**Kick-off: six-axis arc welding arm on its own pedestal**

Our dealers sell to small fabrication shops that weld brackets, frames and tube work in short runs. These shops need a robot arm that stands beside a positioner and welds all round a part in one set-up. We plan 1,500 a year.

**What it must do**
- Reach 1,411 mm from the waist axis to the wrist centre, over tables 700 to 1,000 mm above the floor.
- Carry 4 kg at the tool flange, with its centre up to 80 mm ahead of the flange and 70 mm aside. Carry up to 10 kg of wire-feeding gear on the arm as well.
- Swing at least 300° at the waist, and turn the torch a full 360° about its last axis.
- Move at 180°/s or more on the three main axes and 360°/s on the wrist.
- Return to a point within 0.1 mm.
- Hold its pose when power is cut. The waist must also stop mechanically from full speed with full load.
- Survive a torch knock at welding speed.

**What it must fit**
- Our control cabinet: 200 V three-phase, 2,600 W of motors in all.
- A 350 A source with 70 mm² cable, and 1.2 mm wire. Wire and gas arrive from overhead.
- A concrete floor, on a foot no larger than 600 mm square.
- A 180 kg limit for the arm without pedestal, torch and feeder, so that a dealer's small hoist can set it.

**Conditions**
Spatter, fume and grinding dust, with fixtures close to the wrist. Loose cables get caught and burnt. Welding current must never cross a bearing. Dealers' fitters must grease, re-zero and re-cable the arm on site with hand tools.

**Our shop**
We build machines from castings and plate. Our boring heads hold a close fit only up to 100 mm, and we do not buy hard dies or moulds for pieces used once per arm.

The designer's answer:

I start with the reach. The shoulder sits 160 mm ahead of the waist axis and the lower arm is 580 mm long. The forearm runs 640 mm along a roll axis that passes 200 mm above the elbow axis. That gives 160 + 580 + √(200² + 640²) = 1,411 mm. With the shoulder 430 mm above the mounting face and a 540 mm pedestal, its axis is 970 mm up, level with the higher tables.

**Where the torch cable goes**

The 200 mm offset exists for the cable. A roll axis that crossed the elbow axis would reach as far with a 671 mm forearm. But the torch cable, 20 mm thick, would then have to pass the elbow reducer, whose 28 mm bore is taken by its input gear. Laid outside, the cable would swing with every roll and catch on fixtures. With the offset it leaves the feeder, enters a hollow roll shaft with a 39 mm lined bore, and there it twists instead of swinging.

At the wrist I hold the bend axis from one side, and the cable runs in the open beside it under a leather cover. A fork would be stiffer but would wall the cable in. The one-sided wrist relies on the crossed roller bearing in the bend reducer.

The waist gets a hollow reducer. An outside loop round the 346 mm skirt would have to pay out about a metre over 340° of swing. Instead the power, signal, welding and air lines climb a tube with 38 mm bushes. About 1 m runs free between two saddles, so ±170° is a gentle twist. But the lines turn into and out of the tube on a radius of about 55 mm, three welding cable diameters, which must be widened.

**Torque, axis by axis**

The shoulder is worst with the lower arm level. My mass estimates are lower arm 16 kg, elbow 17, feeding gear 10, forearm 11, wrist with flange 5.4 and tool 4, at 0.29, 0.65, 0.6, 1.05, 1.35 and 1.5 m. That is 46.5 kg m, or about 455 N m, and about 475 once the forearm droops 30° and its 200 mm offset reaches forward too. A 1,000 W motor gives 4.8 × 123 × 0.8 = 472 N m, and its cycloidal reducer is rated 500. The motor is thus short, and the shoulder must be geared lower or the arm made lighter.

The elbow needs about 160 N m; 2.4 × 126 × 0.8 gives 242. Both motors sit on their axes, opposite the lower arm. Seventeen M6 screws hold the arm to the shoulder reducer by friction: 17 × 16 kN × 0.0755 m × 0.14 = 2,900 N m, against a 1,250 N m peak.

The waist lifts no weight and works only against inertia, about 67 kg m² with the arm stretched out. Its 690 N m peak reaches 210°/s in 0.36 s.

The bend axis sees 10 N m from the tool and about 5 from the wrist and flange, against 20 rated. A motor on that axis would push the wrist's side out from 125 to about 194 mm. So the 150 W motor lies at the forearm's root and drives an 18:28 toothed belt to a strain wave unit. Roll needs about 18 N m of its 19, since the forearm's own weight hangs to one side, and twist 2.7 of its 6.

Roll and twist each end in a 48:72 spur pair round a hollow shaft. A plain pair needs about 0.1 mm of play. At the 45 mm pitch radius that moves the wire, 140 mm off the twist axis, by 0.3 mm, three times the allowance. I therefore split the pinions and let springs turn the halves against opposite flanks. Eight springs of 210 N at 21 mm hold 53 N m at the roll axis, against a 51 N m peak. Two hold 13.2 at the twist axis, against 13.

**Stopping the waist**

The stretched arm carries about 450 J at full speed. A turret lug meets a 22 mm steel post, which bends: 355 × 22³ / 6 = 630 N m, so it needs 0.71 rad, or 41°. It stays in the lug's way to about 70°. The lug sees 630 / 0.025 = 25 kN, and I make the turret of ductile iron. The post is replaced after a crash.

**Castings, plate and fits**

The base is grey iron. The lower arm, elbow housing, forearm, wrist and cast covers are A356 aluminium, which keeps the moving mass down. All are sand-cast: nine aluminium shapes at 1,500 a year do not justify dies, and the hollow ones need cores. Sand asks for 1.5° of draft on most walls and 2 to 3 mm of stock on machined faces. The lower arm has an 8 mm floor under its conduit channel, which closes the section against twist; three windows in that floor hold the core.

Most reducer seats are above 100 mm, beyond our boring heads' close fit, and an extra pass doesn't lift that limit. So the seats from 110 to 150 mm, in the base, turret, lower arm and elbow housing, must be bored to H7 outside, at extra cost, on a machine that holds the fit; the model still gives them only that pass. The 190 mm waist seat in the turret is jig-ground.

The pedestal is a 400 mm square tube with 8 mm walls, welded between a 500 mm foot and a top plate that is faced after welding. Stretched out, the arm tips with about 600 N m. The whole weight resists with 322 × 9.81 × 0.25 = 790 N m. That is too little once the axes brake, so four M16 anchors hold the foot.

Most flat covers are 4 mm laser-cut steel, thick enough to tap M4. Gears are turned and hobbed, and most torch parts are turned. Motors, reducers, bearings, feeder, collision sensor and connectors are bought.

**Cables and the live torch**

The arm's power and signal cables share a 36 mm conduit up the lower arm, with a 305 mm bow over each joint. The welding cable runs outside in five saddles, so that a fitter can change it alone. Its turret saddle stands on a 66 mm bracket, which lets the shoulder bow open sideways. Even so I estimate a least radius of 49 mm, only 2.7 cable diameters. It remains a wearing part, but cracked insulation there could burn someone or make the arm live. The elbow bow is little better: with the arm folded back it turns round between saddles about 140 mm apart, which leaves a radius of about 70. Both bows must be led wider until every pose keeps the cable maker's least radius for moving use, though they will then stand nearer the fixtures.

A phenolic case, collared bushes and plastic dowels part the sensor from the flange. A phenolic sleeve parts the live torch holder from the sensor's clamp.

**Building and servicing it**

The waist is built as a unit with its reducer, tube and base, then bolted to the pedestal. Shoulder, lower arm, elbow, forearm with wrist, covers and torch follow. The split pinions need care: the roll gear cover is drawn on with a screw clamp once both halves are in mesh.

Each axis is zeroed by a gauge pin through two reamed holes. Grease plugs are reached from outside. Both junction blocks come out with their covers, and the encoder battery hangs under a lid at the rear.

**Check against the brief**

- Reach: met, 1,411 mm at the shoulder's height of 970 mm. With the wire straight down the wrist stands 544 mm above the weld, which leaves about 1,380 mm over the lowest table and 1,270 over the highest; the buyer must say if that is enough.
- Payload and feeding gear: met on rated torque at the elbow, bend and twist axes. Missed at the shoulder, about 475 against 472 N m. Not shown at the roll axis, 18 of 19 before seal drag: its load must be weighed, or its gearing lowered too.
- Swing: met, 340° at the waist against 300° and 410° at the torch against 360°. The torch cable's life under that twist is to be tested.
- Speed: met, 210°/s on the main axes against 180; 420 on roll and bend and 600 on twist against 360. The bend motor turns fastest, 70 × 51 × 28/18 = 5,550 of 6,000 rpm.
- Repeatability: to be tested. The split pinions remove play from the roll and twist gears; the play of the waist's plain gear pair, the reducers' lost motion and the belt's stretch remain. The pair's 0.12 mm alone gives 0.12 / 58.5 / 32.54 × 1,411 = 0.09 mm at full reach, so it must mesh closer or be split too.
- Holding without power: to be tested. Every motor has a spring brake; the shoulder's must hold 475 / 123 = 3.9 N m, and the bend axis is held only through its belt.
- Waist stop: to be tested, 450 J against about 770 J. The post's seat in the brittle grey-iron base must first be worked out. The shoulder and elbow have only small urethane pads, whose capacity is also untested.
- Torch knock: to be tested. The sensor trips at 40 N and gives about 26 mm at the wire. That suits welding speed, but a hit at full traverse speed will bend the neck.
- Supply: met, 2,600 W of the 2,600 allowed, at 200 V. Wire and gas reach the feeder from overhead. The torch's heating at 350 A is to be tested.
- Welding current: missed until the welding cable's bows and its turns at the waist are widened. The rest is met by layout, with insulation at feeder, flange and clamp.
- Arm mass: met, 154 kg estimated against 180.
- Foot: met, 500 mm square against 600. The anchors' pull in the concrete has to be worked out.
- Hand-tool service: to be tested with fitters.
- Spatter, fume and dust: to be tested. The welding cable outside the arm is the most exposed.
- Close fits: met up to 100 mm on our boring heads; missed from 110 to 150 mm until those seats are bored outside, at extra cost. The 190 mm seat is jig-ground.
- No moulds: missed. The sensor's rubber hood has this torch's own shape and needs a mould, and the two junction blocks may need theirs. The hood must be cut from stock silicone hose and the blocks built up from catalogue connectors; their room, and the cover over the live neck screw, have to be worked out.

Other weak spots remain. Thick places in the forearm, belt cover and motor cover may hold small shrinkage voids, so the first castings should be cut open. Some edges close to walls need a hand scraper before painting. The folded arm can also touch its own turret, which the controller's limits must prevent.

**Open points**

The model that follows doesn't have these changes yet:
- Welding cable's bows and waist turns: hold up release.
- Shoulder's gearing or load, waist gear pair, larger seats: hold up release.
- Hood and junction blocks: hold up release, since the hood covers live parts and the blocks need room in the castings.

design.py (build123d, millimetres) builds the pieces and their assembly, and ends with product, the parts list, where each made piece names the folder of its shop programs. Its other words: bodies: what moves as one, the first standing still; joins: how the copies of a body hold; joints: a tree, each at 0 in the pose drawn; couples: gears, screws, belts and cables; springs: their two ends; cables: drawn only; order: each copy with the way it comes from, and how far; show: about six seconds of the product at work; stands: false if it is held, hung or bolted down; mounted: what a wall, door or bench holds; yearly: how many are made in a year; spec: the ratings, loads, sizes and flows of such a product; drives: what moves each axis; tools: tool points with their payload; tolerances: datums, sizes and fits that matter, by piece. Part 1 of 5:

FILE: design.py
"""Six-axis through-arm arc welding robot, 4 kg payload and 1411 mm reach, on its pedestal."""

import math
from bisect import bisect
from collections import namedtuple
from functools import cache

from build123d import *


# A machined feature. way: the side that the tool comes from; at: the level of its mouth; spots: its places on
# that side (y, z on X; x, z on Y; x, y on Z; two opposite corners for a face); rise: how far above the mouth it clears.
# A seat is a fitting bore with a lead-in, a bore is a clearance, a sink is the flat bottom under a screw head.
# Seats to 100 are bored to H7. Larger ones outgrow the boring head: they get a finish and a spring pass, and the largest is jig-ground
# A face with a d is cut by an end mill of that size.
Cut = namedtuple("Cut", "kind way at spots d depth rise", defaults=(0, 0, 4))
Motor = namedtuple("Motor", "side pilot circle screw flange stator brake encoder cap shaft reach shoulder key end_screw")
Gearbox = namedtuple("Gearbox", "size side body circle")
Reducer = namedtuple("Reducer", "carrier length bore case case_from case_to flange flange_from flange_to")
Junction = namedtuple("Junction", "size screws sockets")
CENTRE, CUT = [(0, 0)], Mode.SUBTRACT
WAYS = {"+X": Vector(1, 0, 0), "-X": Vector(-1, 0, 0), "+Y": Vector(0, 1, 0), "-Y": Vector(0, -1, 0), "+Z": Vector(0, 0, 1), "-Z": Vector(0, 0, -1)}


def polar(radius, angle, u=0, v=0):
    return u + radius * math.cos(math.radians(angle)), v + radius * math.sin(math.radians(angle))


def ring(count, radius, start=0, u=0, v=0):
    return [polar(radius, start + 360 * k / count, u, v) for k in range(count)]


def grid(us, vs):
    return [(u, v) for u in us for v in vs]


def oblong(u0, u1, v0, v1, radius=0):
    """Outlines are lists of corners (u, v, radius)."""
    return [(u0, v0, radius), (u1, v0, radius), (u1, v1, radius), (u0, v1, radius)]


def square(side, radius=0, u=0, v=0):
    return oblong(u - side / 2, u + side / 2, v - side / 2, v + side / 2, radius)


def collar(before, d, after, start, end):
    """On a turned piece: a length of diameter d between two others."""
    return [(before, start), (d, start), (d, end), (after, end)]


def spanner_flats(across, end, length):
    return {f"spanner flat {k}": Cut("face", "+Z", end - length, [(-18, y), (18, y + 21)], 20, rise=length) for k, y in ((1, across / 2), (2, -across / 2 - 21))}


# ---------------------------------------------------------------- Sizes: axes
PEDESTAL_HEIGHT = 540
SHOULDER = (160, 430)  # ahead of the waist axis, above the mounting face
ARM_LENGTH = 580
ELBOW_OFFSET = 200
FOREARM_LENGTH = 640
FLANGE_FACE = 176  # from the wrist centre
POSE = {"waist": 26, "shoulder": 2, "elbow": 6, "roll": -16, "bend": 66, "twist": 0}
# Pads stop the waist, the shoulder and the elbow 3 degrees past these ends, the elbow's backward swing 1 degree past; the wrist's ends are the controller's.
RANGE = {"waist": (-170, 170), "shoulder": (-90, 155), "elbow": (-180, 90), "roll": (-155, 155), "bend": (-135, 135), "twist": (-205, 205)}

DRAFT = 1.5
STOCK, COVER_STOCK = 3, 2  # on cast faces that are machined
LEAD_IN, THREAD_RELIEF = 0.6, 3
PLAY = 0.04  # comes off a pilot
DOWEL_SLIP, DOWEL_POSITION = 0.02, 0.02  # play of a hole that slips over a dowel; the zone that the holes of a pair are held to
EDGE_BREAK, PLATE_CHAMFER = 0.4, 1  # round milled faces; on plasma-cut plate
PRESS = 0.03  # N7, for a steel ring in aluminium
SHIM = 0.5  # chosen at assembly, it sets a bearing pair's preload
CORD, GLAND_DEPTH, GLAND_WIDTH = 2, 1.5, 2.7  # O-rings, squeezed by a quarter
PLUG_LAND, PLUG_THREAD, GREASE_WAY = 16, 13, 5  # M10 grease plugs
RUBBER_GRIP, GROMMET_SLIT = 0.025, 0.2
COVER_SHEET = 4
CLEAR = {3: 3.4, 4: 4.5, 5: 5.5, 6: 6.6, 8: 9, 10: 11, 12: 13.5, 16: 18}
HEAD = {3: (5.5, 2.5), 4: (7, 3), 5: (8.5, 4), 6: (10, 5), 8: (13, 6), 10: (16, 8), 16: (24, 14)}  # ISO 4762: head, key
PITCH = {3: 0.5, 4: 0.7, 5: 0.8, 6: 1, 8: 1.25, 10: 1.5, 12: 1.75, 14: 1.5, 16: 2, 18: 1.5, 24: 1.5}
WASHER = {6: (12, 6.4, 1.6), 8: (16, 8.4, 1.6), 16: (30, 17, 3)}  # ISO 7089: outside, bore, thickness
# Each axis is zeroed by a gauge pin through two reamed holes, one in each link. They line up at 0, the elbow's at ELBOW_ZERO_ANGLE
ZERO_PIN, WRIST_ZERO_PIN, ZERO_DEPTH = 8, 5, 7
WAIST_ZERO, SHOULDER_ZERO_RADIUS, SHOULDER_ZERO_ANGLE, ELBOW_ZERO_RADIUS, ELBOW_ZERO_ANGLE = [(0, 139)], 101, 225, 85, 45
ROLL_ZERO, BEND_ZERO, TWIST_ZERO = 58, 37, 42  # from their axes

# ---------------------------------------------------------------- Sizes: bought drives
WAIST_MOTOR = Motor(80, 70, 90, 6, 10, 72, 34, 34, 66, 16, 39.5, 8, 5, 5)  # 750 W
SHOULDER_MOTOR = Motor(130, 110, 145, 8, 14, 92, 36, 36, 104, 22, 55, 10, 6, 6)  # 1000 W
ELBOW_MOTOR = Motor(100, 80, 115, 8, 12, 72, 34, 36, 90, 16, 40, 5, 5, 5)  # 500 W
WRIST_MOTOR = Motor(40, 30, 46, 4, 5, 55, 27, 18, 34, 8, 25, 4, 0, 0)  # 100 W, shaft with a flat
BEND_MOTOR = WRIST_MOTOR._replace(stator=67)  # 150 W
FLAT = 0.5
WAIST_REDUCER = Reducer(150, 60, 66, 190, 6, 58, 222, 24, 48)  # hollow cycloidal, size 50C
SHOULDER_REDUCER = Reducer(110, 66, 22, 137, 8, 70, 165, 39, 63)  # cycloidal, size UA25
ELBOW_REDUCER = Reducer(94, 62, 28, 110, 9, 65, 133, 18, 40)  # cycloidal, size 25N
WAIST_RATIO, SHOULDER_RATIO, ELBOW_RATIO, ROLL_RATIO, BEND_RATIO, TWIST_RATIO = 32.54, 123, 126, 50, 50, 30
CASE_GLAND, CARRIER_GLAND, FACE_GLAND = 3.5, 2.6, 40  # O-rings: past the case's flange, along the carrier's pilot, bore on its face
WAIST_MODULE, CENTRE_TEETH, WAIST_TEETH = 1.5, 78, 21
CENTRE_BEARING, CENTRE_FACE = (46, 54), (71, 83)  # its lower bearing and its teeth; the upper bearing is a 6812 in the turret
WRIST_MODULE, WHEEL_TEETH, PINION_TEETH = 1.25, 72, 48  # roll and twist
BACKLASH = 0.06
WAIST_CENTRES = WAIST_MODULE * (CENTRE_TEETH + WAIST_TEETH) / 2
WRIST_CENTRES = WRIST_MODULE * (WHEEL_TEETH + PINION_TEETH) / 2
ROLL_GEARBOX, TWIST_GEARBOX = Gearbox(17, 62, 60, 72), Gearbox(14, 53, 50, 62)  # strain wave
GEARHEAD_LENGTH, GEARHEAD_PILOT, GEARHEAD_SHAFT, GEARHEAD_KEY = 32, 30, 12, 4
GEARHEAD_SHOULDER, GEARHEAD_FLANGE, HUB_SCREW = 5, 9, [(0, -24)]
GEARHEAD_THREADS = {box: ring(4, box.circle / 2, 45) for box in (ROLL_GEARBOX, TWIST_GEARBOX)}
WRIST_MOTOR_SCREWS = ring(2, WRIST_MOTOR.circle / 2, 45)
SHOULDER_INPUT, ELBOW_INPUT = (36, 20, 120), (26, 16, 62)  # input gears: hub, shank, seat of the draw screw
SHAFT_THREAD, CARRIER_THREAD = 17, 18
BEARING_BORE, BEARING_OUTSIDE, BEARING_WIDTH = 60, 78, 10  # 6812
ROLL_JOURNAL, FLANGE_JOURNAL = BEARING_BORE - 0.01, BEARING_BORE + 0.02  # h5 and m5
SEAL_WIDTH = 6

# ---------------------------------------------------------------- Sizes: welding cable clamps
WELD_CABLE_D, LINER_D, LINER_LENGTH = 18, 23, 44  # 70 mm2, and the rubber sleeve by which each saddle grips it
SADDLE_SQUEEZE, SADDLE_EAR, SADDLE_WIDTH, SADDLE_SHEET = 0.3, 7, 16, 2
SADDLE_RADIUS, SADDLE_SCREWS = LINER_D / 2 - SADDLE_SQUEEZE, ring(2, LINER_D / 2 + SADDLE_EAR)
CLAMP_SHEET, CLAMP_WIDTH, CLAMP_RISE = 4, 24, 22
TURRET_CLAMP_RISE = 66  # its saddle stands out from the lower arm's, so that the cable's bow winds open as the arm folds down
CLAMP_RISES = {"turret": TURRET_CLAMP_RISE, "lower arm": CLAMP_RISE, "upper arm": CLAMP_RISE}
CLAMP_FOOT, CLAMP_STEP, CLAMP_END = -52, -30, 27
CLAMP_FOOT_SCREWS = [(-44, -6), (-44, 6)]
SIDE_CLAMPS, ARM_CLAMPS, BOX_CLAMPS = [(104, 252, -35)], [(-8, 187, 0), (0, 404, 0)], [(142, 136, -25), (144, 205, 28)]  # x, z, turn
SIDE_CLAMP_FEET, ARM_CLAMP_FEET, BOX_CLAMP_FEET = ([polar(v, turn + 90, *polar(u, turn, x, z)) for x, z, turn in clamps for u, v in CLAMP_FOOT_SCREWS]
                                                   for clamps in (SIDE_CLAMPS, ARM_CLAMPS, BOX_CLAMPS))
TIP_ROOM = (7, 2)  # under the feet's screws

# ---------------------------------------------------------------- Sizes: waist bundle
# A saddle holds the bundle fast on each side of the waist. Between them 1 m runs free, up the bushed tube and in a loop round the turret,
# so that the full swing twists no cable by more than 180 degrees a metre.
STRANDS = {"welding": (7.5, 0, WELD_CABLE_D), "power": (-9.5, 0, 14), "signals": (-2.5, 11, 9), "air": (-2.5, -10, 6)}  # place in the bundle, diameter
BUNDLE_GRIP_D, BUNDLE_GRIP_LENGTH = 40, 30
BUNDLE_RADIUS, SADDLE_PAD = BUNDLE_GRIP_D / 2 - SADDLE_SQUEEZE, oblong(-35, 35, -9, 9, 3)
BASE_SADDLE, BASE_SADDLE_PAD, TURRET_SADDLE, TURRET_SADDLE_PAD = (-110, 0), 45, (-136, 4), 196
BASE_SADDLE_SCREWS, TURRET_SADDLE_SCREWS = (ring(2, BUNDLE_GRIP_D / 2 + SADDLE_EAR, turn, *at) for turn, at in ((90, BASE_SADDLE), (0, TURRET_SADDLE)))
# x, y, z, heading, climb
BASE_BUNDLE = [(-52, 0, BASE_SADDLE_PAD - BUNDLE_RADIUS, 0, 0), (-14, 0, 40, 0, 42), (5, 0, 82, 0, 90)]
TURRET_BUNDLE = [(0, 0, 184, -83, 90), (-2, -16, 222, -84, 46), (-1, -55, 239, -84, 1), (20, -94, 238, -40, -1), (61, -108, 237, 3, -1), (100, -91, 237, 44, 2),
                 (118, -49, 237, 90, -3), (122, 35, 217, 94, -12), (78, 113, 205, 144, -4), (-20, 144, 204, 182, 0), (-112, 108, 205, 223, 4)]
TUBE_BORE, TUBE_BUSH_BORE = 42, 38
TUBE_BUSH = ([(TUBE_BORE + PLAY, -22, 1), (TUBE_BORE + PLAY, 0), (54, 0), (54, 2)], [(TUBE_BUSH_BORE, -22, 0.5), (TUBE_BUSH_BORE, 2, 1.8)])

# ---------------------------------------------------------------- Sizes: pedestal
FOOT_SIDE, FOOT_THICK = 500, 40
COLUMN_SIDE, COLUMN_RADIUS = 400, 12
COLUMN_WALL, TOP_THICK, TOP_STOCK = 8, 23, 2  # the top plate lies on the column and is faced after welding
COLUMN_LENGTH, TOP_SIDE = PEDESTAL_HEIGHT - FOOT_THICK - TOP_THICK, 414
ANCHORS = grid((-224, 224), (-224, 224))
BASE_BOLTS = grid((-145, 145), (-145, 145))
BASE_DOWELS, BASE_DOWEL, BASE_DOWEL_DEPTH = ring(2, 224, 45), (8, 20), 11
FOOT_CUTS = {"anchor holes": Cut("drill", "+Z", FOOT_THICK, ANCHORS, CLEAR[16], FOOT_THICK)}
TOP_ISLAND, TOP_RUN_OUT = 76, TOP_SIDE / 2 + 12  # the middle, which lies under the base's hollow, stays as rolled
TOP_CUTS = {**{f"mounting face {k + 1}": Cut("face", "+Z", TOP_THICK, [polar(v, 90 * k + 90, *polar(u, 90 * k)) for u, v in ((TOP_ISLAND, -TOP_RUN_OUT), (TOP_RUN_OUT, TOP_RUN_OUT))],
                                             rise=TOP_STOCK) for k in range(4)},
            "base bolt threads": Cut("tap", "+Z", TOP_THICK, BASE_BOLTS, 16, TOP_THICK + 5),
            "dowel holes": Cut("ream", "+Z", TOP_THICK, BASE_DOWELS, BASE_DOWEL[0], BASE_DOWEL_DEPTH)}
TOP_VENT = 120

# ---------------------------------------------------------------- Sizes: base, from the middle of the mounting face
RIM_D, DRUM_TOP, DRUM_INSIDE = 280, 148, 262
BOX_END, BOX_TOP, BOX_HALF = -272, 128, 112
BOX_ROOM, DRUM_OUTSIDE = (BOX_END + 12, -114), 288
BASE_SIDE = [(BOX_END - 5.5, -BOX_HALF, 8), (-96, -BOX_HALF, 70), (-39, -145, 144), (145, -145, 144)]
BASE_OUTLINE = BASE_SIDE + [(x, -y, radius) for x, y, radius in BASE_SIDE[::-1]]
BASE_FOOT = [(95, -88, 0), (160, -36, 70), (238, -30, 31), (238, 30, 31), (160, 36, 70), (95, 88, 0)]
FOOT_TOP = 22
BASE_UNDER, SOLE_D = 2, 56
SHELF_UNDER, WAIST_SEAT = 48, 68
WAIST_CARRIER_BOLTS = ring(9, 58, 0)
WAIST_STOP, SHELF_DRAINS = (-188, 0), ring(4, 106, 45)
LID = oblong(-268, -203, -96, 96, 6)
LID_SCREWS = grid((-259, -212), (-88, 88))
LID_MIDDLE = -236
LID_BOSS_D, LID_BOSS = 13, 20  # under the two threads that lie in the end wall
PLATE = oblong(-102, 102, 10, 120, 6)
PLATE_SCREWS = grid((-93, 0, 93), (18, 112))
SOCKETS, SOCKET_HOLES, SOCKET_RIM = [(-50, 62), (12, 62)], (36, 28), 12  # power and signals: neither plug fits the other shell
SOCKET_SCREWS = [s for at, hole in zip(SOCKETS, SOCKET_HOLES) for s in ring(4, hole / 2 + SOCKET_RIM, 45, *at)]
WELD_SOCKET, AIR_INLET, PLATE_EARTH = (62, 48), (62, 88), (-19, 94)
TUBE_SEAT_D, TUBE_SEAT, TUBE_LENGTH = 72, 5, 116
BASE_EARTH_ANGLE = 220
BASE_EARTH = polar(42, BASE_EARTH_ANGLE)
# The stop's post yields at 630 N m, which is 25 kN at the turret's lug. The loaded arm and its rotor carry 450 J at full speed and bend it by 41 degrees;
# it stays in the lug's way to 70 degrees, or 770 J. After a crash it is replaced
POST_D, POST_ROOT, POST_TOP, POST_FLATS, POST_SLEEVE = 22, 3, 46, 19, 26
STOP_SHANK, STOP_SEAT, STOP_THREAD, STOP_TAIL, STOP_RELIEF = 28, 36, 12, 16, 9.5
STOP_BOSS_D, STOP_BOSS, STOP_RIB = 50, 54, oblong(WAIST_STOP[0] - 8, WAIST_STOP[0] + 8, -105, 105)
WAIST_POST = ([(STOP_THREAD, -STOP_SEAT - STOP_TAIL, 1), *collar(STOP_THREAD, STOP_RELIEF, STOP_SHANK - 2, -STOP_SEAT - THREAD_RELIEF, -STOP_SEAT),
               (STOP_SHANK - PLAY, 1 - STOP_SEAT), (STOP_SHANK - PLAY, 0), (POST_D, POST_ROOT), (POST_D, POST_TOP, 1)], [(0, -STOP_SEAT - STOP_TAIL), (0, POST_TOP)])
WAIST_POST_CUTS = spanner_flats(POST_FLATS, POST_TOP, 7)
# Grease goes in low on the base, rises through the waist reducer and its gear room, and leaves by the plug on the turret's skirt
WAIST_PORT, WAIST_PORT_D, WAIST_WAY, PORT_RING = polar(62, 100), 10, 8.5, 12
WAIST_INLET, WAIST_INLET_FACE, WAIST_PLUG = [(WAIST_PORT[0], 59)], 143.5, (10, 10)
BASE_CUTS = {
    "soles": Cut("bore", "-Z", 0, BASE_BOLTS, SOLE_D + 4, 0, 7),
    "land for the carrier bolts": Cut("bore", "-Z", SHELF_UNDER, CENTRE, 146, 0),
    "carrier bolt holes": Cut("drill", "-Z", SHELF_UNDER, WAIST_CARRIER_BOLTS, CLEAR[10], 26),
    "foot holes": Cut("drill", "-Z", 0, BASE_BOLTS, CLEAR[16], 26),
    "dowel holes": Cut("ream", "-Z", 0, BASE_DOWELS, BASE_DOWEL[0], BASE_DOWEL_DEPTH),
    "earth thread": Cut("tap", "-Z", SHELF_UNDER, [BASE_EARTH], 4, 8),
    "saddle threads": Cut("tap", "-Z", BASE_SADDLE_PAD, BASE_SADDLE_SCREWS, 5, 12),
    "rim": Cut("face", "+Z", DRUM_TOP, [(-150, -150), (150, 150)]),
    "lid face": Cut("face", "+Z", BOX_TOP, [(-300, -140), (-199, 140)]),
    "stop land": Cut("bore", "+Z", BOX_TOP, [WAIST_STOP], STOP_SHANK + 6, 0),
    "stop seat": Cut("seat", "+Z", BOX_TOP, [WAIST_STOP], STOP_SHANK, STOP_SEAT),
    "reducer pad": Cut("bore", "+Z", WAIST_SEAT + 4, CENTRE, 176, 0),
    "carrier seat": Cut("seat", "+Z", WAIST_SEAT + 4, CENTRE, WAIST_REDUCER.carrier, 4),
    "cable tube seat": Cut("seat", "+Z", WAIST_SEAT, CENTRE, TUBE_SEAT_D, TUBE_SEAT),
    "washer lands": Cut("bore", "+Z", FOOT_TOP, BASE_BOLTS, 36, 0),
    "lid threads": Cut("tap", "+Z", BOX_TOP, LID_SCREWS, 5, 13),
    "stop thread": Cut("tap", "+Z", BOX_TOP - STOP_SEAT, [WAIST_STOP], STOP_THREAD, STOP_BOSS - STOP_SEAT + 4),
    "O-ring seat": Cut("sink", "+Z", WAIST_SEAT, [WAIST_PORT], PORT_RING + 2 * CORD, GLAND_DEPTH),
    "grease port": Cut("sink", "+Z", WAIST_SEAT - GLAND_DEPTH, [WAIST_PORT], WAIST_PORT_D, 12.5),
    "connector face": Cut("face", "-X", BOX_END, [(-135, -25), (135, 155)], rise=8),
    "connector plate threads": Cut("tap", "-X", BOX_END, PLATE_SCREWS, 5, 10),
    "zero hole": Cut("ream", "+Y", RIM_D / 2, WAIST_ZERO, ZERO_PIN, 12),
    "grease inlet thread": Cut("tap", "+Y", WAIST_INLET_FACE, WAIST_INLET, WAIST_PLUG[0], PLUG_THREAD),
    "grease way": Cut("drill", "+Y", WAIST_INLET_FACE - PLUG_THREAD, WAIST_INLET, WAIST_WAY, 67.5),
}
BOARD_SIZE, BOARD_THICK, BOARD_AT, BOARD_HOLES, STANDOFF = (38, 64), 1.6, (LID_MIDDLE, -42), grid((-14.5, 14.5), (-27.5, 27.5)), 8
STANDOFF_D, BOARD_SOCKETS = 4.2, [(-7, -17), (6, -17), (-1, 19)]
BATTERY_AT, BATTERY_EARS = (LID_MIDDLE, 36), [(0, -34), (0, 34)]
STANDOFFS = [(BOARD_AT[0] + u, BOARD_AT[1] + v) for u, v in BOARD_HOLES]
BATTERY_SCREWS = [(BATTERY_AT[0] + u, BATTERY_AT[1] + v) for u, v in BATTERY_EARS]
# Turned pieces are an outside and an inside: (diameter, z) or (diameter, z, chamfer), with z rising.
CABLE_TUBE = ([(TUBE_SEAT_D - PLAY, 0, 0.5), *collar(TUBE_SEAT_D - PLAY, TUBE_SEAT_D - 2 * GLAND_WIDTH, 48, TUBE_SEAT - GLAND_DEPTH, TUBE_SEAT - 0.2), (48, TUBE_LENGTH, 1.5)],
              [(TUBE_BORE, 0, 1.5), (TUBE_BORE, TUBE_LENGTH, 1)])

# ---------------------------------------------------------------- Sizes: turret, from the middle of the mounting face
HUB_D, HUB_FACE = 236, WAIST_SEAT + WAIST_REDUCER.flange_to
SKIRT_D, SKIRT_UNDER, TUB_UNDER, TUB_TOP, TUB_WALL = 346, 152, 176, 285, 7
TURRET_SIDE, TERMINAL_FACE = -162, -100
TUB = [(-180, TERMINAL_FACE - 5, 12), (-110, TERMINAL_FACE - 5, 12), (-76, TURRET_SIDE - 5, 14), (138, TURRET_SIDE - 5, 8),
       (152, 60, 90), (92, 150, 110), (-30, 178, 140), (-152, 130, 140), (-202, 14, 150)]
HOOD, HOOD_PLAN = [(-78, 224, 0), (-18, 316, 14), (66, 316, 20), (198, 254, 0), (198, 224, 0)], oblong(-48, 132, -200, -30)
HOOD_ROOM = [(-38, 262, 0), (-12, 307, 8), (64, 307, 12), (124, 279, 4), (124, 262, 0)]
CONDUIT_D, CONDUIT_OUTLET, CONDUIT_LEAN = 36, (102, -128, 299), 25
CHEEK = [(36, 250, 0), (146, 250, 0), (170, 312, 70), (254, 372, 90), (254, 524, 93), (78, 524, 93), (36, 310, 60)]
CHEEK_ROOM = [(48, 240, 0), (134, 240, 0), (158, 318, 10), (160, 345, 10), (100, 365, 30), (68, 400, 5), (48, 310, 20)]
CHEEK_NEAR, CHEEK_MIDDLE, CHEEK_FAR, CHEEK_FILLET = -28, 20, 70, 6
RIB, RIB_THICK, RIB_AT = [(-10, 275, 0), (112, 275, 0), (106, 312, 20), (-10, 440, 0)], 10, Pos(76, 62) * Rot(0, 0, 124)
SHOULDER_SEAT, SHOULDER_WEB = 8, 28
SHOULDER_CARRIER_BOLTS = ring(12, 42, 0)
WAIST_CASE_BOLTS = ring(8, 104, 22.5)
WAIST_MOTOR_ANGLE, WAIST_MOTOR_FACE, GEAR_ROOM_TOP = 120, 178, 156
WAIST_MOTOR_AT = polar(WAIST_CENTRES, WAIST_MOTOR_ANGLE)
WAIST_MOTOR_SCREWS = ring(4, WAIST_MOTOR.circle / 2, WAIST_MOTOR_ANGLE + 45, *WAIST_MOTOR_AT)
HATCH = [(-158, -78, 12), (-40, -78, 12), (-40, -34, 12), (20, -34, 12), (20, 124, 20), (-40, 144, 60), (-134, 112, 110), (-176, 12, 120)]
TOP_COVER = [(-178, -98, 8), (-52, -98, 6), (-52, -28, 6), (29, -28, 8), (29, 110, 10), (-18, 166, 16), (-156, 138, 150), (-208, 14, 160)]
TOP_COVER_SCREWS = [(-166, -84), (-62, -88), (-181, 10), (-124, 116), (-30, 153)]
LIFTING_THREADS = [(-68, -132), (-99, 136)]  # M12, shut by bolts once the eyes are out; the second goes through the cover
TOP_COVER_THICK, DOME_AT, DOME_D, DOME_TAPER, DOME_HEIGHT = 4, (-43, 68), 134, 23, 42
WAIST_PLUG_HEIGHT = 9  # the waist encoder's angled plug, under the dome
TOP_COVER_SEAT, SCREW_PAD_D, BOLT_PAD_D = TUB_TOP + TOP_COVER_THICK + 0.5, 11, 18  # each head bears on a spot-faced pad
TURRET_COVER_CUTS = {"underside": Cut("face", "-Z", TUB_TOP, [(-220, -118), (50, 185)]),
                     "screw holes": Cut("drill", "-Z", TUB_TOP, TOP_COVER_SCREWS, CLEAR[5], TOP_COVER_SEAT + COVER_STOCK - TUB_TOP),
                     "lifting bolt hole": Cut("drill", "-Z", TUB_TOP, LIFTING_THREADS[1:], CLEAR[12], TOP_COVER_SEAT + COVER_STOCK - TUB_TOP),
                     "screw seats": Cut("sink", "+Z", TOP_COVER_SEAT, TOP_COVER_SCREWS, SCREW_PAD_D + 2, 0),
                     "lifting bolt seat": Cut("sink", "+Z", TOP_COVER_SEAT, LIFTING_THREADS[1:], BOLT_PAD_D + 4, 0)}
SIDE_COVER = [(-70, 178, 8), (108, 178, 14), (108, 288, 8), (62, 311, 8), (-16, 311, 8), (-36, 282, 8), (-70, 282, 6)]
SIDE_WINDOW = [(-48, 198, 10), (80, 198, 10), (80, 290, 10), (-6, 290, 10), (-24, 262, 10), (-48, 262, 10)]
SIDE_SCREWS = [(-59, 272), (-59, 187), (54, 299), (97, 189)]
AIR_OUTLET = (-35, 252)
SIDE_EARTH = (8, 279)
WAIST_VENT, WAIST_VENT_LAND, WAIST_VENT_PORT, VENT_RIB = [(0, 163)], 169, [(0, 88)], oblong(-10, 10, 90, 168)
SHOULDER_INLET, SHOULDER_INLET_LAND = [(SHOULDER[0], 46)], 521
TERMINAL_AT, TERMINAL_SCREWS = (-144, 236), grid((-163, -125), (200, 273))
TURRET_JUNCTION, SHOULDER_LEAD_HOLE, SHOULDER_LEAD_D = (22, 235), (88, 104), 26
# The junction blocks come out with their covers, and are plugged in the open. Every lead is threaded with its junction's plug ahead,
# which is slim enough for each hole, gland and sleeve on its way. Sockets: u, v, width, height
JUNCTION_HEIGHT, SOCKET_DEPTH = 16, 9
SLIM_PLUG, POWER_PLUG, EARTH_PLUG, HARNESS_POWER, HARNESS_SIGNALS = (10, 7), (18, 12), (6, 6), (22, 16), (14, 16)
TURRET_BLOCK = Junction((80, 68), [(-3, 0), (31, 0)], {
    "power": (-20, 21, 32, 18), "signals": (-24, 0, 24, 14), "earth": (14, 0, *EARTH_PLUG), "harness power": (22, -23, *HARNESS_POWER), "harness signals": (-4, -23, *HARNESS_SIGNALS),
    "waist power": (-27, -26, *POWER_PLUG), "waist encoder": (-27, -14, *SLIM_PLUG), "shoulder power": (27, 24, *POWER_PLUG), "shoulder encoder": (8, 24, *SLIM_PLUG)})
ELBOW_BLOCK = Junction((46, 96), [(11, -4), (11, 36)], {
    "harness power": (9, -37, *HARNESS_POWER), "harness signals": (-13, -37, *HARNESS_SIGNALS), "earth": (13, -18, *EARTH_PLUG),
    **{name: (u, v, *SLIM_PLUG) for name, (v, u) in zip(
        ("elbow power", "elbow encoder", "bend power", "roll power", "bend encoder", "roll encoder", "twist power", "feeder", "twist encoder", "sensor"),
        grid((36, 22, 8, -6, -20), (-16, -3)))}})
STOP_LUG = [(140, -24, 0), (165, -24, 0), (179, -10, 8), (198, -10, 4), (198, 10, 4), (179, 10, 8), (165, 24, 0), (140, 24, 0)]
STOP_LUG_HEIGHT, CENTRE_BEARING_TOP = 40, GEAR_ROOM_TOP + BEARING_WIDTH
BOOT_ROWS = [((-146, -130, 236), (2, -1, 0), 36), ((-122, -146, 235), (3, -2, 0), 44), ((-100, -168, 233), (1, -1, 0), 30), ((-78, -186, 231), (3, -2, 0), 23)]
TUB_FLOOR = 184
TURRET_JUNCTION_SCREWS = [(TURRET_JUNCTION[0] + u, TURRET_JUNCTION[1] - v) for u, v in TURRET_BLOCK.screws]
SHOULDER_MOTOR_SCREWS = ring(4, SHOULDER_MOTOR.circle / 2, 45, *SHOULDER)
SHOULDER_WEB_BOLTS = [(SHOULDER[0] + u, SHOULDER[1] + v) for u, v in SHOULDER_CARRIER_BOLTS]
TURRET_CUTS = {
    "hub face": Cut("face", "-Z", HUB_FACE, [(-125, -125), (125, 125)]),
    "gear room": Cut("bore", "-Z", HUB_FACE, CENTRE, WAIST_REDUCER.case - 2, GEAR_ROOM_TOP - HUB_FACE),
    "waist reducer seat": Cut("seat", "-Z", HUB_FACE, CENTRE, WAIST_REDUCER.case, WAIST_REDUCER.case_to - WAIST_REDUCER.flange_to + 1),
    "centre bearing seat": Cut("seat", "-Z", GEAR_ROOM_TOP, CENTRE, BEARING_OUTSIDE, BEARING_WIDTH),
    "inner ring relief": Cut("bore", "-Z", CENTRE_BEARING_TOP, CENTRE, 72, 1),
    "seal seat": Cut("seat", "-Z", CENTRE_BEARING_TOP + 1, CENTRE, 62, SEAL_WIDTH),
    "cable tube bore": Cut("bore", "-Z", CENTRE_BEARING_TOP + SEAL_WIDTH + 1, CENTRE, 56, 12),
    "waist motor pilot": Cut("bore", "-Z", GEAR_ROOM_TOP, [WAIST_MOTOR_AT], 38, 26),
    "waist vent port": Cut("sink", "-Z", GEAR_ROOM_TOP, WAIST_VENT_PORT, WAIST_PORT_D, 12),
    "case bolt threads": Cut("tap", "-Z", HUB_FACE, WAIST_CASE_BOLTS, 8, 18),
    "waist motor pad": Cut("bore", "+Z", WAIST_MOTOR_FACE, [WAIST_MOTOR_AT], 110, 0, 7),
    "waist motor seat": Cut("seat", "+Z", WAIST_MOTOR_FACE, [WAIST_MOTOR_AT], WAIST_MOTOR.pilot, 5),
    "shoulder inlet land": Cut("sink", "+Z", SHOULDER_INLET_LAND, SHOULDER_INLET, PLUG_LAND, 0),
    "shoulder inlet thread": Cut("tap", "+Z", SHOULDER_INLET_LAND, SHOULDER_INLET, 10, PLUG_THREAD),
    "shoulder grease way": Cut("drill", "+Z", SHOULDER_INLET_LAND - PLUG_THREAD, SHOULDER_INLET, GREASE_WAY, 26),
    "cheek face": Cut("bore", "-Y", CHEEK_NEAR, [SHOULDER], 190, 0, 5),
    "shoulder reducer room": Cut("bore", "-Y", CHEEK_NEAR, [SHOULDER], SHOULDER_REDUCER.case + 4, 31),
    "shoulder carrier seat": Cut("seat", "-Y", SHOULDER_SEAT - 5, [SHOULDER], SHOULDER_REDUCER.carrier, 5),
    "input gear bore": Cut("bore", "-Y", SHOULDER_SEAT, [SHOULDER], 44, 24),
    "carrier bolt holes": Cut("drill", "-Y", SHOULDER_SEAT, SHOULDER_WEB_BOLTS, CLEAR[10], 24),
    "side face": Cut("face", "-Y", TURRET_SIDE, [(-110, TUB_UNDER - 0.5), (160, 335)], rise=16),
    "side cover threads": Cut("tap", "-Y", TURRET_SIDE, SIDE_SCREWS, 5, 10),
    "terminal face": Cut("face", "-Y", TERMINAL_FACE, [(-200, 184), (-114, 300)], 20, rise=8),
    "terminal bore": Cut("drill", "-Y", TERMINAL_FACE, [TERMINAL_AT], 25, 14),
    "terminal threads": Cut("tap", "-Y", TERMINAL_FACE, TERMINAL_SCREWS, 5, 10),
    "shoulder motor face": Cut("bore", "+Y", CHEEK_FAR, [SHOULDER], 190, 0, 24),
    "shoulder motor seat": Cut("seat", "+Y", CHEEK_FAR, [SHOULDER], SHOULDER_MOTOR.pilot, CHEEK_FAR - SHOULDER_WEB),
    "shoulder motor threads": Cut("tap", "+Y", CHEEK_FAR, SHOULDER_MOTOR_SCREWS, 8, 18),
    "waist zero hole": Cut("ream", "+Y", HUB_D / 2, WAIST_ZERO, ZERO_PIN, ZERO_DEPTH),
    "waist vent land": Cut("sink", "+Y", WAIST_VENT_LAND, WAIST_VENT, PLUG_LAND, 0, 5),
    "waist vent thread": Cut("tap", "+Y", WAIST_VENT_LAND, WAIST_VENT, 10, PLUG_THREAD),
    "waist grease way": Cut("drill", "+Y", WAIST_VENT_LAND - PLUG_THREAD, WAIST_VENT, WAIST_WAY, 66),
    "shoulder zero hole": Cut("ream", "-Y", CHEEK_NEAR - 4, [polar(SHOULDER_ZERO_RADIUS, SHOULDER_ZERO_ANGLE, *SHOULDER)], ZERO_PIN, ZERO_DEPTH),
    "waist motor threads": Cut("tap", "+Z", WAIST_MOTOR_FACE, WAIST_MOTOR_SCREWS, 6, 12),
    "saddle threads": Cut("tap", "+Z", TURRET_SADDLE_PAD, TURRET_SADDLE_SCREWS, 5, 12),
    "top cover threads": Cut("tap", "+Z", TUB_TOP, TOP_COVER_SCREWS, 5, 13),
    "lifting threads": Cut("tap", "+Z", TUB_TOP, LIFTING_THREADS, 12, 28),
}
WAIST_PINION_D, WAIST_PINION_HUB, WAIST_PINION_LENGTH = WAIST_MODULE * (WAIST_TEETH + 2), 18, 32
WAIST_PINION = ([(26, 0, 0.5), (26, WAIST_PINION_HUB), (WAIST_PINION_D, WAIST_PINION_HUB), (WAIST_PINION_D, WAIST_PINION_LENGTH)],
                [(WAIST_MOTOR.shaft, 0, 0.5), (WAIST_MOTOR.shaft, WAIST_PINION_LENGTH, 0.5)])
SHAFT_WASHER = ([(20, 0), (20, 3, 0.4)], [(5.5, 0), (5.5, 3)])

# ---------------------------------------------------------------- Sizes: lower arm, from the shoulder axis
ARM_FACE, ARM_BACK, ARM_FLANGE_TOP, ARM_HEAD_TOP, ARM_LAND = -55, -59, -76, -112, -152
ARM_FLANGE_D, ARM_HEAD_D, ARM_WALL = 174, 146, 10
# z, rear edge, front edge, outer face, rear bevel, front bevel
ARM_ROWS = [(-54, -22, 22, -77, 8, 8), (-30, -46, 46, -94, 12, 12), (5, -58, 57, -112, 14, 14), (55, -74, 64, -138, 14, 20),
            (120, -86, 68, -156, 14, 26), (260, -81, 60, -156, 14, 18), (400, -74, 62, -156, 14, 14), (462, -66, 64, -156, 12, 14),
            (510, -57, 65, -134, 12, 14), (555, -60, 63, -112, 10, 10), (590, -58, 58, -104, 10, 10)]
ARM_CHANNEL = [(-30, -26, 26), (30, -26, 26), (38, 72, 30), (15, 150, 60), (23, 360, 0), (28, 440, 40), (40, 520, 40), (34, ARM_LENGTH, 0),
               (-34, ARM_LENGTH, 0), (-35, 460, 0), (-41, 350, 0), (-51, 140, 60)]
ARM_COVER = [(-71, 134, 5), (35, 158, 5), (48, 446, 5), (-55, 474, 5)]
ARM_COVER_SCREWS = [(-62, 147), (26, 167), (-52, 355), (34, 355), (-46, 462), (39, 438)]
# The channel has a floor, which closes the arm's section against twist. The core of the hollow is held through three windows in it
ARM_FLOOR, FLOOR_THICK, FLOOR_RAMP, FLOOR_LAND = -103, 8, (84, 120), -106
CORE_WINDOWS, CORE_WINDOW_D = [(-15, 205), (-11, 310), (-7, 395)], 30
ARM_ROOT = [(0, 60, 0), (0, 107, 0), (-77, 107, 6), (-150, 160, 0), (-150, 60, 0)]  # y, z of the solid over the shoulder, where the core ends in a blunt nose
CONDUIT_CLIPS, CLIP_SEAT, CLIP_CENTRE, ARM_EARTH = [(-17, 165), (-4, 445)], 2.5, 26, (-13, 255)  # the clips hold the conduit off the cover's ends
# Beyond the cover's ends the front wall falls away, and the conduit swings out over it. y, z
WALL_RELIEFS = [[(-170, -20, 0), (-105, -20, 0), (-105, 96, 30), (-170, 160, 0)], [(-170, 448, 0), (-105, 458, 14), (-105, 545, 20), (-170, 640, 0)]]
ARM_SIDE_HOLES = grid((-36, 26), (440,))  # M6, for the user's brackets
SHOULDER_CIRCLE = 75.5
SHOULDER_RING = [polar(SHOULDER_CIRCLE, 11.25 * k) for k in (7, 8, 9, 15, 16, 17, 18, 19, 21, 23, 25, 27, 29, 30, 31, 32, 33)]
ELBOW_CARRIER_BOLTS = ring(9, 33, 0)
ARM_HEAD_BOLTS = [(u, ARM_LENGTH + v) for u, v in ELBOW_CARRIER_BOLTS]
ARM_LUG = [(-76, 580, 8), (-20, 600, 6), (10, 650, 6), (-68, 656, 8)]
ZERO_BLOCK, ZERO_BLOCK_THICK = [(-70, 592, 3), (-48, 592, 3), (-14, 632, 3), (-14, 648, 3), (-64, 650, 3)], 8
ZERO_SCREWS = [(-55, 607), (-33, 633)]  # the block carries the arrow mark and keeps spatter out of the elbow's zero hole
PAD_D, PAD_HEIGHT, PAD_Y = 30, 20, -78
ARM_PADS = [("-X", -88, 186), ("+X", 69, 180), ("+X", 67, 443)]  # side, seat, z
ARM_HOLLOW = 38
SHOULDER_RING_SEAT, SHOULDER_ZERO, ARM_ZERO = -69.4, polar(SHOULDER_ZERO_RADIUS, SHOULDER_ZERO_ANGLE), polar(ELBOW_ZERO_RADIUS, 180 - ELBOW_ZERO_ANGLE, 0, ARM_LENGTH)
ARM_VENTS = {"shoulder": (ARM_FLANGE_TOP, CENTRE), "elbow": (ARM_HEAD_TOP + ARM_HOLLOW, [(0, ARM_LENGTH)])}
ARM_CUTS = {
    "shoulder face": Cut("face", "+Y", ARM_FACE, [(-100, -100), (100, 100)]),
    "elbow face": Cut("face", "+Y", ARM_FACE, [(-90, ARM_LENGTH - 90), (90, ARM_LENGTH + 90)]),
    "shoulder case seat": Cut("seat", "+Y", ARM_FACE, CENTRE, SHOULDER_REDUCER.case, 11),
    "elbow carrier seat": Cut("seat", "+Y", ARM_FACE, [(0, ARM_LENGTH)], ELBOW_REDUCER.carrier, 3),
    "shoulder ring holes": Cut("drill", "+Y", ARM_FACE, SHOULDER_RING, CLEAR[6], 23),
    "elbow bolt holes": Cut("drill", "+Y", ARM_FACE - 3, ARM_HEAD_BOLTS, CLEAR[8], 21),
    "zero holes": Cut("ream", "+Y", ARM_BACK + 0.5, [SHOULDER_ZERO, ARM_ZERO], ZERO_PIN, 24),
    "bracket threads": Cut("tap", "+Y", ARM_BACK, ARM_SIDE_HOLES, 6, 13),
    "cover land": Cut("face", "-Y", ARM_LAND, [(-100, 60), (85, 520)], rise=6),
    "head face": Cut("face", "-Y", ARM_HEAD_TOP, [(-105, 575), (100, 680)], 20),
    "elbow bolt hollow": Cut("bore", "-Y", ARM_HEAD_TOP, [(0, ARM_LENGTH)], 92, ARM_HOLLOW, 14),
    "shoulder ring sinks": Cut("sink", "-Y", ARM_FLANGE_TOP, SHOULDER_RING, 13, SHOULDER_RING_SEAT - ARM_FLANGE_TOP),
    "shoulder vent land": Cut("sink", "-Y", *ARM_VENTS["shoulder"], PLUG_LAND, 0),
    **{f"{joint} vent thread": Cut("tap", "-Y", *vent, 10, 19) for joint, vent in ARM_VENTS.items()},
    "cover threads": Cut("tap", "-Y", ARM_LAND, ARM_COVER_SCREWS, 5, 10),
    "room for screw tips": Cut("sink", "-Y", ARM_LAND, ARM_CLAMP_FEET, *TIP_ROOM),
    "zero block threads": Cut("tap", "-Y", ARM_HEAD_TOP, ZERO_SCREWS, 6, 14),
    "way for the zero pin": Cut("sink", "-Y", ARM_HEAD_TOP, [ARM_ZERO], ZERO_PIN + 1, 31),
    "floor lands": Cut("sink", "-Y", FLOOR_LAND, [*CONDUIT_CLIPS, ARM_EARTH], 24, 0),
    "clip threads": Cut("tap", "-Y", FLOOR_LAND, CONDUIT_CLIPS, 5, 14),
    "earth thread": Cut("tap", "-Y", FLOOR_LAND, [ARM_EARTH], 4, 14),
    **{f"pad land {k + 1}": Cut("face", "-Y", ARM_BACK + 1, [(at, z - 30), (at + 22 * WAYS[way].X, z + 30)], 20, rise=42)
       for k, (way, at, z) in enumerate(ARM_PADS)},
    **{f"pad thread {k + 1}": Cut("tap", way, at, [(PAD_Y, z)], 8, 24) for k, (way, at, z) in enumerate(ARM_PADS)},
}

# ---------------------------------------------------------------- Sizes: elbow, from the elbow axis
BARREL_D, BARREL_NEAR, BARREL_FAR, ELBOW_MARK, ELBOW_MARK_SIDE = 158, -50, 32, -94, -46
ELBOW_CARRIER_FACE = ARM_FACE - 3
ELBOW_FLANGE_SEAT = ELBOW_CARRIER_FACE + ELBOW_REDUCER.flange_to
ELBOW_CASE_BOLTS = ring(16, 61, 11.25)
NECK = [(0, 50, 0), (44, -62, 0), (128, 22, 150), (206, 126, 30), (206, 190, 0), (82, 190, 0), (82, 110, 30), (48, 62, 20)]
NECK_ROOM = [(92, 14, 8), (192, 128, 6), (192, 143, 6), (102, 143, 8), (72, 66, 12)]
NECK_PASSAGE = [(106, 256, 6), (106, 126, 6), (158, 98, 6), (179, 118, 6), (178, 214, 20), (162, 256, 6)]
ROLL_AT = (0, ELBOW_OFFSET)
ROLL_MOTOR_ANGLE = -30
ROLL_MOTOR_AT = polar(WRIST_CENTRES, ROLL_MOTOR_ANGLE, *ROLL_AT)
GEAR_COVER_BACK, ROLL_BACK, ROLL_NOSE = 66, 78, 222
ROLL_BEARINGS = (100, 204)
ROLL_BARREL = [(116, 100), (116, 190), (100, 206), (100, ROLL_NOSE + STOCK)]
GEAR_CASE = [(-56, 262, 48), (40, 262, 52), (112, 190, 44), (112, 118, 42), (30, 118, 60), (-56, 146, 44)]
GEAR_COVER_SCREWS = [(-37, 241), (28, 248), (72, 210), (96, 134), (22, 136), (-39, 161)]
GREASE_PLUGS, GREASE_LAND = [(89, -13), (89, 13)], ELBOW_OFFSET + 57  # inlet and vent
GEAR_COVER_DOWELS = [(56, 228), (4, 140)]  # tight in the housing; the cover slips over them
COVER_DOWEL_PROUD, COVER_DOWEL_DEPTH = 6, 11  # both halves of the split pinion are in mesh before the cover meets them
ROLL_GEARHEAD_SCREWS = ring(4, ROLL_GEARBOX.circle / 2, 45 + ROLL_MOTOR_ANGLE, *ROLL_MOTOR_AT)
CABLE_BOX = [(97, 266, 10), (84, 128, 10), (162, 84, 14), (190, 110, 16), (188, 215, 40), (170, 266, 12)]
BOX_FACE, BOX_FLOOR = -152, -66
BOX_SCREWS = [(107, 255), (104, 128), (160, 97), (179, 124), (163, 255)]
CONDUIT_INLET, INLET_LEAN = (122, -126, 108), 30
NECK_FAR = 26
LEAD_OUTLETS, LEAD_OUTLET_D = [(132, 82), (128, 112), (158, 116)], 20  # on the motor side, which the lower arm never sweeps
ELBOW_JUNCTION, BOX_EARTH = (138, 184), (126, 240)
ELBOW_INLET, ELBOW_INLET_LAND = [(20, 0)], -77
ELBOW_JUNCTION_SCREWS = [(ELBOW_JUNCTION[0] + u, ELBOW_JUNCTION[1] - v) for u, v in ELBOW_BLOCK.screws]
BOX_PAD, BOX_PAD_SEAT = (PAD_Y, 236), 101  # sunk in the box's back, it meets the lower arm's rear edge
ROLL_ZERO_FACE = 214
FEEDER_PAD, FEEDER_PAD_SCREWS = 82, grid((-40, -18), (-24, 14))
ELBOW_MOTOR_SCREWS = ring(4, ELBOW_MOTOR.circle / 2, 45)

ELBOW_CUTS = {
    "barrel rim": Cut("bore", "-Y", BARREL_NEAR, CENTRE, BARREL_D + 6, 0),
    "reducer flange room": Cut("bore", "-Y", BARREL_NEAR, CENTRE, ELBOW_REDUCER.flange + 4, ELBOW_FLANGE_SEAT - BARREL_NEAR),
    "reducer seat": Cut("seat", "-Y", ELBOW_FLANGE_SEAT, CENTRE, ELBOW_REDUCER.case, 32),
    "case bolt threads": Cut("tap", "-Y", ELBOW_FLANGE_SEAT, ELBOW_CASE_BOLTS, 5, 14),
    "box face": Cut("face", "-Y", BOX_FACE, [(64, 64), (210, 286)]),
    "room for screw tips": Cut("sink", "-Y", BOX_FACE, BOX_CLAMP_FEET, *TIP_ROOM),
    "box cover threads": Cut("tap", "-Y", BOX_FACE, BOX_SCREWS, 5, 10),
    "motor face": Cut("bore", "+Y", BARREL_FAR, CENTRE, BARREL_D + 2, 0),
    "motor seat": Cut("seat", "+Y", BARREL_FAR, CENTRE, ELBOW_MOTOR.pilot, 20),
    "motor threads": Cut("tap", "+Y", BARREL_FAR, ELBOW_MOTOR_SCREWS, 8, 15),
    "lead outlets": Cut("drill", "+Y", NECK_FAR, LEAD_OUTLETS, LEAD_OUTLET_D, 12),
    "gear case face": Cut("face", "-X", ROLL_BACK, [(-80, 112), (135, 280)]),
    "zero mark": Cut("face", "-X", ELBOW_MARK, [(-65, -35), (20, 30)]),
    "wheel room": Cut("bore", "-X", ROLL_BACK, [ROLL_AT], 98, 20),
    "pinion room": Cut("bore", "-X", ROLL_BACK, [ROLL_MOTOR_AT], 68, 22),
    "rear bearing seat": Cut("seat", "-X", ROLL_BACK + 20, [ROLL_AT], BEARING_OUTSIDE - PRESS, 12),
    "gear cover threads": Cut("tap", "-X", ROLL_BACK, GEAR_COVER_SCREWS, 4, 10),
    "gear cover dowels": Cut("ream", "-X", ROLL_BACK, GEAR_COVER_DOWELS, 4, COVER_DOWEL_DEPTH),
    "pad seat": Cut("bore", "-X", BOX_PAD_SEAT, [BOX_PAD], PAD_D + 6, 0, 12),
    "pad thread": Cut("tap", "-X", BOX_PAD_SEAT, [BOX_PAD], 8, 15),
    "elbow zero hole": Cut("ream", "-Y", ELBOW_MARK_SIDE, [(-ELBOW_ZERO_RADIUS, 0)], ZERO_PIN, ZERO_DEPTH),
    "roll zero hole": Cut("ream", "+X", ROLL_ZERO_FACE, [(0, ELBOW_OFFSET + ROLL_ZERO)], WRIST_ZERO_PIN, ZERO_DEPTH),
    "elbow inlet land": Cut("sink", "-X", ELBOW_INLET_LAND, ELBOW_INLET, PLUG_LAND, 0),
    "elbow inlet thread": Cut("tap", "-X", ELBOW_INLET_LAND, ELBOW_INLET, 10, PLUG_THREAD),
    "elbow grease way": Cut("drill", "-X", ELBOW_INLET_LAND + PLUG_THREAD, ELBOW_INLET, GREASE_WAY, 26),
    "nose": Cut("face", "+X", ROLL_NOSE, [(-60, ELBOW_OFFSET - 60), (60, ELBOW_OFFSET + 60)]),
    "front bearing seat": Cut("seat", "+X", ROLL_NOSE, [ROLL_AT], BEARING_OUTSIDE - PRESS, ROLL_NOSE - ROLL_BEARINGS[1]),
    "feeder pad": Cut("face", "+Z", FEEDER_PAD, [(-70, -70), (6, 55)], rise=6),
    "grease plug lands": Cut("sink", "+Z", GREASE_LAND, GREASE_PLUGS, PLUG_LAND, 0, 12),
    "grease plug threads": Cut("tap", "+Z", GREASE_LAND, GREASE_PLUGS, 10, 16),
    "feeder pad threads": Cut("tap", "+Z", FEEDER_PAD, FEEDER_PAD_SCREWS, 6, 12),
}
GEAR_COVER_CUTS = {
    "back": Cut("face", "-X", GEAR_COVER_BACK, [(-75, 105), (125, 275)]),
    "joint face": Cut("face", "+X", ROLL_BACK, [(-75, 105), (125, 275)]),
    "seal seat": Cut("seat", "-X", GEAR_COVER_BACK, [ROLL_AT], 82, SEAL_WIDTH + 1),
    "hub bore": Cut("bore", "-X", GEAR_COVER_BACK + SEAL_WIDTH + 1, [ROLL_AT], 74, 9),
    "gearhead seat": Cut("seat", "-X", GEAR_COVER_BACK, [ROLL_MOTOR_AT], GEARHEAD_PILOT, 16),
    "screw holes": Cut("drill", "+X", ROLL_BACK, GEAR_COVER_SCREWS + ROLL_GEARHEAD_SCREWS, CLEAR[4], 12),
    "gearhead screw sinks": Cut("sink", "+X", ROLL_BACK, ROLL_GEARHEAD_SCREWS, 8, 4.5),
    "dowel holes": Cut("ream", "-X", GEAR_COVER_BACK, GEAR_COVER_DOWELS, 4 + DOWEL_SLIP, ROLL_BACK + COVER_STOCK - GEAR_COVER_BACK),
}
WHEEL_D, PINION_D = WRIST_MODULE * (WHEEL_TEETH + 2), WRIST_MODULE * (PINION_TEETH + 2)
ROLL_BORE, ROLL_SHAFT_END, ROOT_FACE, ROLL_FLANGE = 42.1, 96, 236, 224
GUIDE_D, GUIDE_WALL, GUIDE_LENGTH = 42, 1.5, 156
ROLL_SHAFT = ([(ROLL_JOURNAL, ROLL_SHAFT_END, 0.8), (ROLL_JOURNAL, 214), (65, 214, 0.6), (65, ROLL_FLANGE), (132, ROLL_FLANGE, 1), (132, ROOT_FACE, 0.5),
               (64 - PLAY, ROOT_FACE), (64 - PLAY, ROOT_FACE + 3, 0.6)], [(ROLL_BORE, ROLL_SHAFT_END, 0.5), (ROLL_BORE, ROOT_FACE + 3, 2)])
ROLL_WHEEL_FACE, TWIST_WHEEL_FACE, PINION_FACE = (79, 95), (133, 147), (8, 17)
ROLL_WHEEL = ([(70, GEAR_COVER_BACK, 1), *collar(70, WHEEL_D, 66, *ROLL_WHEEL_FACE), (66, ROLL_BEARINGS[0] - SHIM, 0.4)],
              [(61, GEAR_COVER_BACK, 1), (61, 86), (GUIDE_D + 1, 86, 0.5), (GUIDE_D + 1, ROLL_SHAFT_END), (BEARING_BORE, ROLL_SHAFT_END),
               (BEARING_BORE, ROLL_BEARINGS[0] - SHIM, 0.4)])  # a recess ground to H7 centres it on the shaft's journal
ROLL_WHEEL_SCREWS, ROOT_SCREWS, ROOT_DOWEL = ring(8, 25.5), ring(8, 58, 22.5), [(0, -58)]
ROLL_SHAFT_CUTS = {"wheel threads": Cut("tap", "-Z", ROLL_SHAFT_END, ROLL_WHEEL_SCREWS, 4, 11),
                   "flange holes": Cut("drill", "+Z", ROOT_FACE, [*ROOT_SCREWS, (0, ROLL_ZERO)], CLEAR[6], ROOT_FACE - ROLL_FLANGE),
                   "dowel hole": Cut("ream", "+Z", ROOT_FACE, ROOT_DOWEL, 4, ROOT_FACE - ROLL_FLANGE)}
ROLL_WHEEL_CUTS = {"screw holes": Cut("drill", "+Z", ROLL_SHAFT_END, ROLL_WHEEL_SCREWS, CLEAR[4], 10)}
# Roll and twist have split pinions. Springs turn the loose half against the keyed one, so that they bear on opposite flanks and the mesh has no play.
# Each spring presses with 210 N: eight hold 53 N m at the roll axis, two 13.2 N m at the twist axis, which is more than the drives' peaks
PINION_WEB, PINION_JOURNAL, PINION_END, SCISSOR_AT, SCISSOR_WIDTH = 16, 26, 27, PINION_FACE[1] + 0.05, 7
CIRCLIP_AT, CIRCLIP_GROOVE, CIRCLIP_SLOT, CIRCLIP_THICK = 24.1, 24.9, 1.3, 1.2  # DIN 471, 26
SPRING_D, SPRING_WIRE, SPRING_COILS, SPRING_FREE, SPRING_FITTED, SPRING_RADIUS = 8.5, 1.7, 4, 15.1, 12, 21  # ends closed and ground
ROLL_SPRINGS, TWIST_SPRINGS, POCKET_WIDTH, POCKET_DEPTH, POCKET_CORNER = 8, 2, 10, 4.4, 1.25
SCISSOR_TURN = math.degrees(BACKLASH / (WRIST_MODULE * PINION_TEETH / 2))  # of each half, from the middle of the play to its flank
POCKET_SEAT, POCKET_SLACK = SPRING_FITTED / 2 - SPRING_RADIUS * math.radians(SCISSOR_TURN), SPRING_FITTED / 2 + 0.5
PINION_POCKET, SCISSOR_POCKET = ((SPRING_RADIUS - POCKET_WIDTH / 2, SPRING_RADIUS + POCKET_WIDTH / 2, *ends) for ends in ((-POCKET_SEAT, POCKET_SLACK), (-POCKET_SLACK, POCKET_SEAT)))
KEEPER, KEEPER_HOLE, KEEPER_AT = (3, 8), (3.2, 4.5), [polar(24, 180 / ROLL_SPRINGS)]  # shut in between the halves; out of mesh, it keeps them wound up with their teeth nearly in line
PINION_CUTS = {"keeper hole": Cut("sink", "+Z", PINION_FACE[1], KEEPER_AT, *KEEPER_HOLE)}
SCISSOR_CUTS = {"keeper hole": Cut("sink", "-Z", 0, KEEPER_AT, *KEEPER_HOLE)}
WRIST_PINION = ([(22, 0, 0.5), *collar(22, PINION_D, PINION_JOURNAL - PLAY, *PINION_FACE),
                 *collar(PINION_JOURNAL - PLAY, CIRCLIP_GROOVE, PINION_JOURNAL - PLAY, CIRCLIP_AT, CIRCLIP_AT + CIRCLIP_SLOT), (PINION_JOURNAL - PLAY, PINION_END, 0.3)],
                [(GEARHEAD_SHAFT, 0, 0.4), (GEARHEAD_SHAFT, PINION_WEB), (21, PINION_WEB), (21, PINION_END, 0.3)])
SCISSOR_GEAR = ([(PINION_D, 0), (PINION_D, SCISSOR_WIDTH, 0.5)], [(PINION_JOURNAL, 0, 0.4), (PINION_JOURNAL, SCISSOR_WIDTH)])
BRACKET_SHEET, BRACKET_FOLD = 4, -40  # the fold starts here; its inside radius is one thickness
BRACKET_WALL_AT = BRACKET_FOLD - BRACKET_SHEET
FEEDER_FLOOR = [(44, 0, 0), (44, 66, 6), (-72, 66, 6), (-72, 0, 0)]  # x, distance from the fold
FEEDER_WALL = [(-72, 0, 0), (-76, 36, 5), (22, 76, 8), (44, 22, 10), (44, 0, 0)]
STAY_FLOOR = [(-148, 0, 0), (-148, 36, 8), (-96, 36, 10), (-76, 4, 6), (-4, 4, 4), (-4, 76, 6), (-170, 76, 20), (-208, 44, 10), (-208, 0, 0)]
STAY_TIE, TIE_HOLE = [(-180, -28), (-180, -8)], 5
STAY_WALL = [(-208, 0, 0), (-216, 68, 5), (-156, 82, 5), (-148, 0, 0)]
FEEDER_SCREWS, FEEDER_SLIDE = [(-10, 112), (-10, 132)], 10
FEEDER_INLET, FEEDER_OUTLET, WIRE_HEIGHT = -74, 34, 184

# ---------------------------------------------------------------- Sizes: forearm, from where the roll axis passes over the elbow axis
TRAY_BACK, TRAY_FLOOR, TRAY_RIM, TRAY_WALL = -55, -62, -98, 6
TRAY = [(ROOT_FACE - STOCK, -70, 0), (378, -70, 40), (425, -51, 60), (FOREARM_LENGTH + 51, -51, 50), (FOREARM_LENGTH + 51, 51, 50),
        (520, 51, 200), (360, 68, 200), (ROOT_FACE - STOCK, 68, 0)]
# x, left edge, underside, top, corner radius
ROOT_ROWS = [(ROOT_FACE - STOCK, 68, -68, 67, 62), (265, 68, -68, 67, 62), (310, 63, -68, 66, 44), (355, 56, -67, 64, 28), (385, 32, -60, 58, 26), (440, -58, -42, 44, 14)]
SCOOP = [(260, 100, 0), (272, 4, 42), (470, 4, 0), (470, 100, 0)]
CABLE_WAY_D, CABLE_WAY_RISE = 48, 18  # it climbs clear of the bend motor's pocket
BELT_PITCH, BELT_LENGTH, BELT_WIDTH, BELT_BACK, MOTOR_GROOVES, BEND_GROOVES = 4.5, 711, 6, 1.2, 18, 28
PITCH_LINE, GROOVE_D, GROOVE_DEPTH = 0.4, 3, 1.8
MOTOR_PULLEY_D, BEND_PULLEY_D = (round(n * BELT_PITCH / math.pi - 2 * PITCH_LINE, 1) for n in (MOTOR_GROOVES, BEND_GROOVES))
PULLEY_HUB, PULLEY_LENGTH, PULLEY_AT = 9, 16, -85
RIM_THICK, RIM_SEAT, RIM_STAKE = 3, 6, 0.5  # the seat is so much wider than the bore
BEND_MOTOR_AT, BEND_MOTOR_FACE = (338, -28), -77
MOTOR_POCKET = [(258, -42, 7), (313, -42, 4), (313, -52, 5), (363, -52, 5), (363, -4, 5), (313, -4, 5), (313, -18, 4), (282, -18, 20), (258, -25, 7)]
MOTOR_PLATE = oblong(295, 365, -56, 20, 5)
# An unbroken cast wall shuts the motor's pocket and the belt off from the open cable way. The four leads of the wrist pass it sideways,
# under the root's roof, through a grommet with a tight hole for each
LEAD_ENTRY, LEAD_ENTRY_D, LEAD_BAY_D, LEAD_BAY_FLOOR, ENTRY_GROMMET = (265, 4), 20, 28, -44, 8
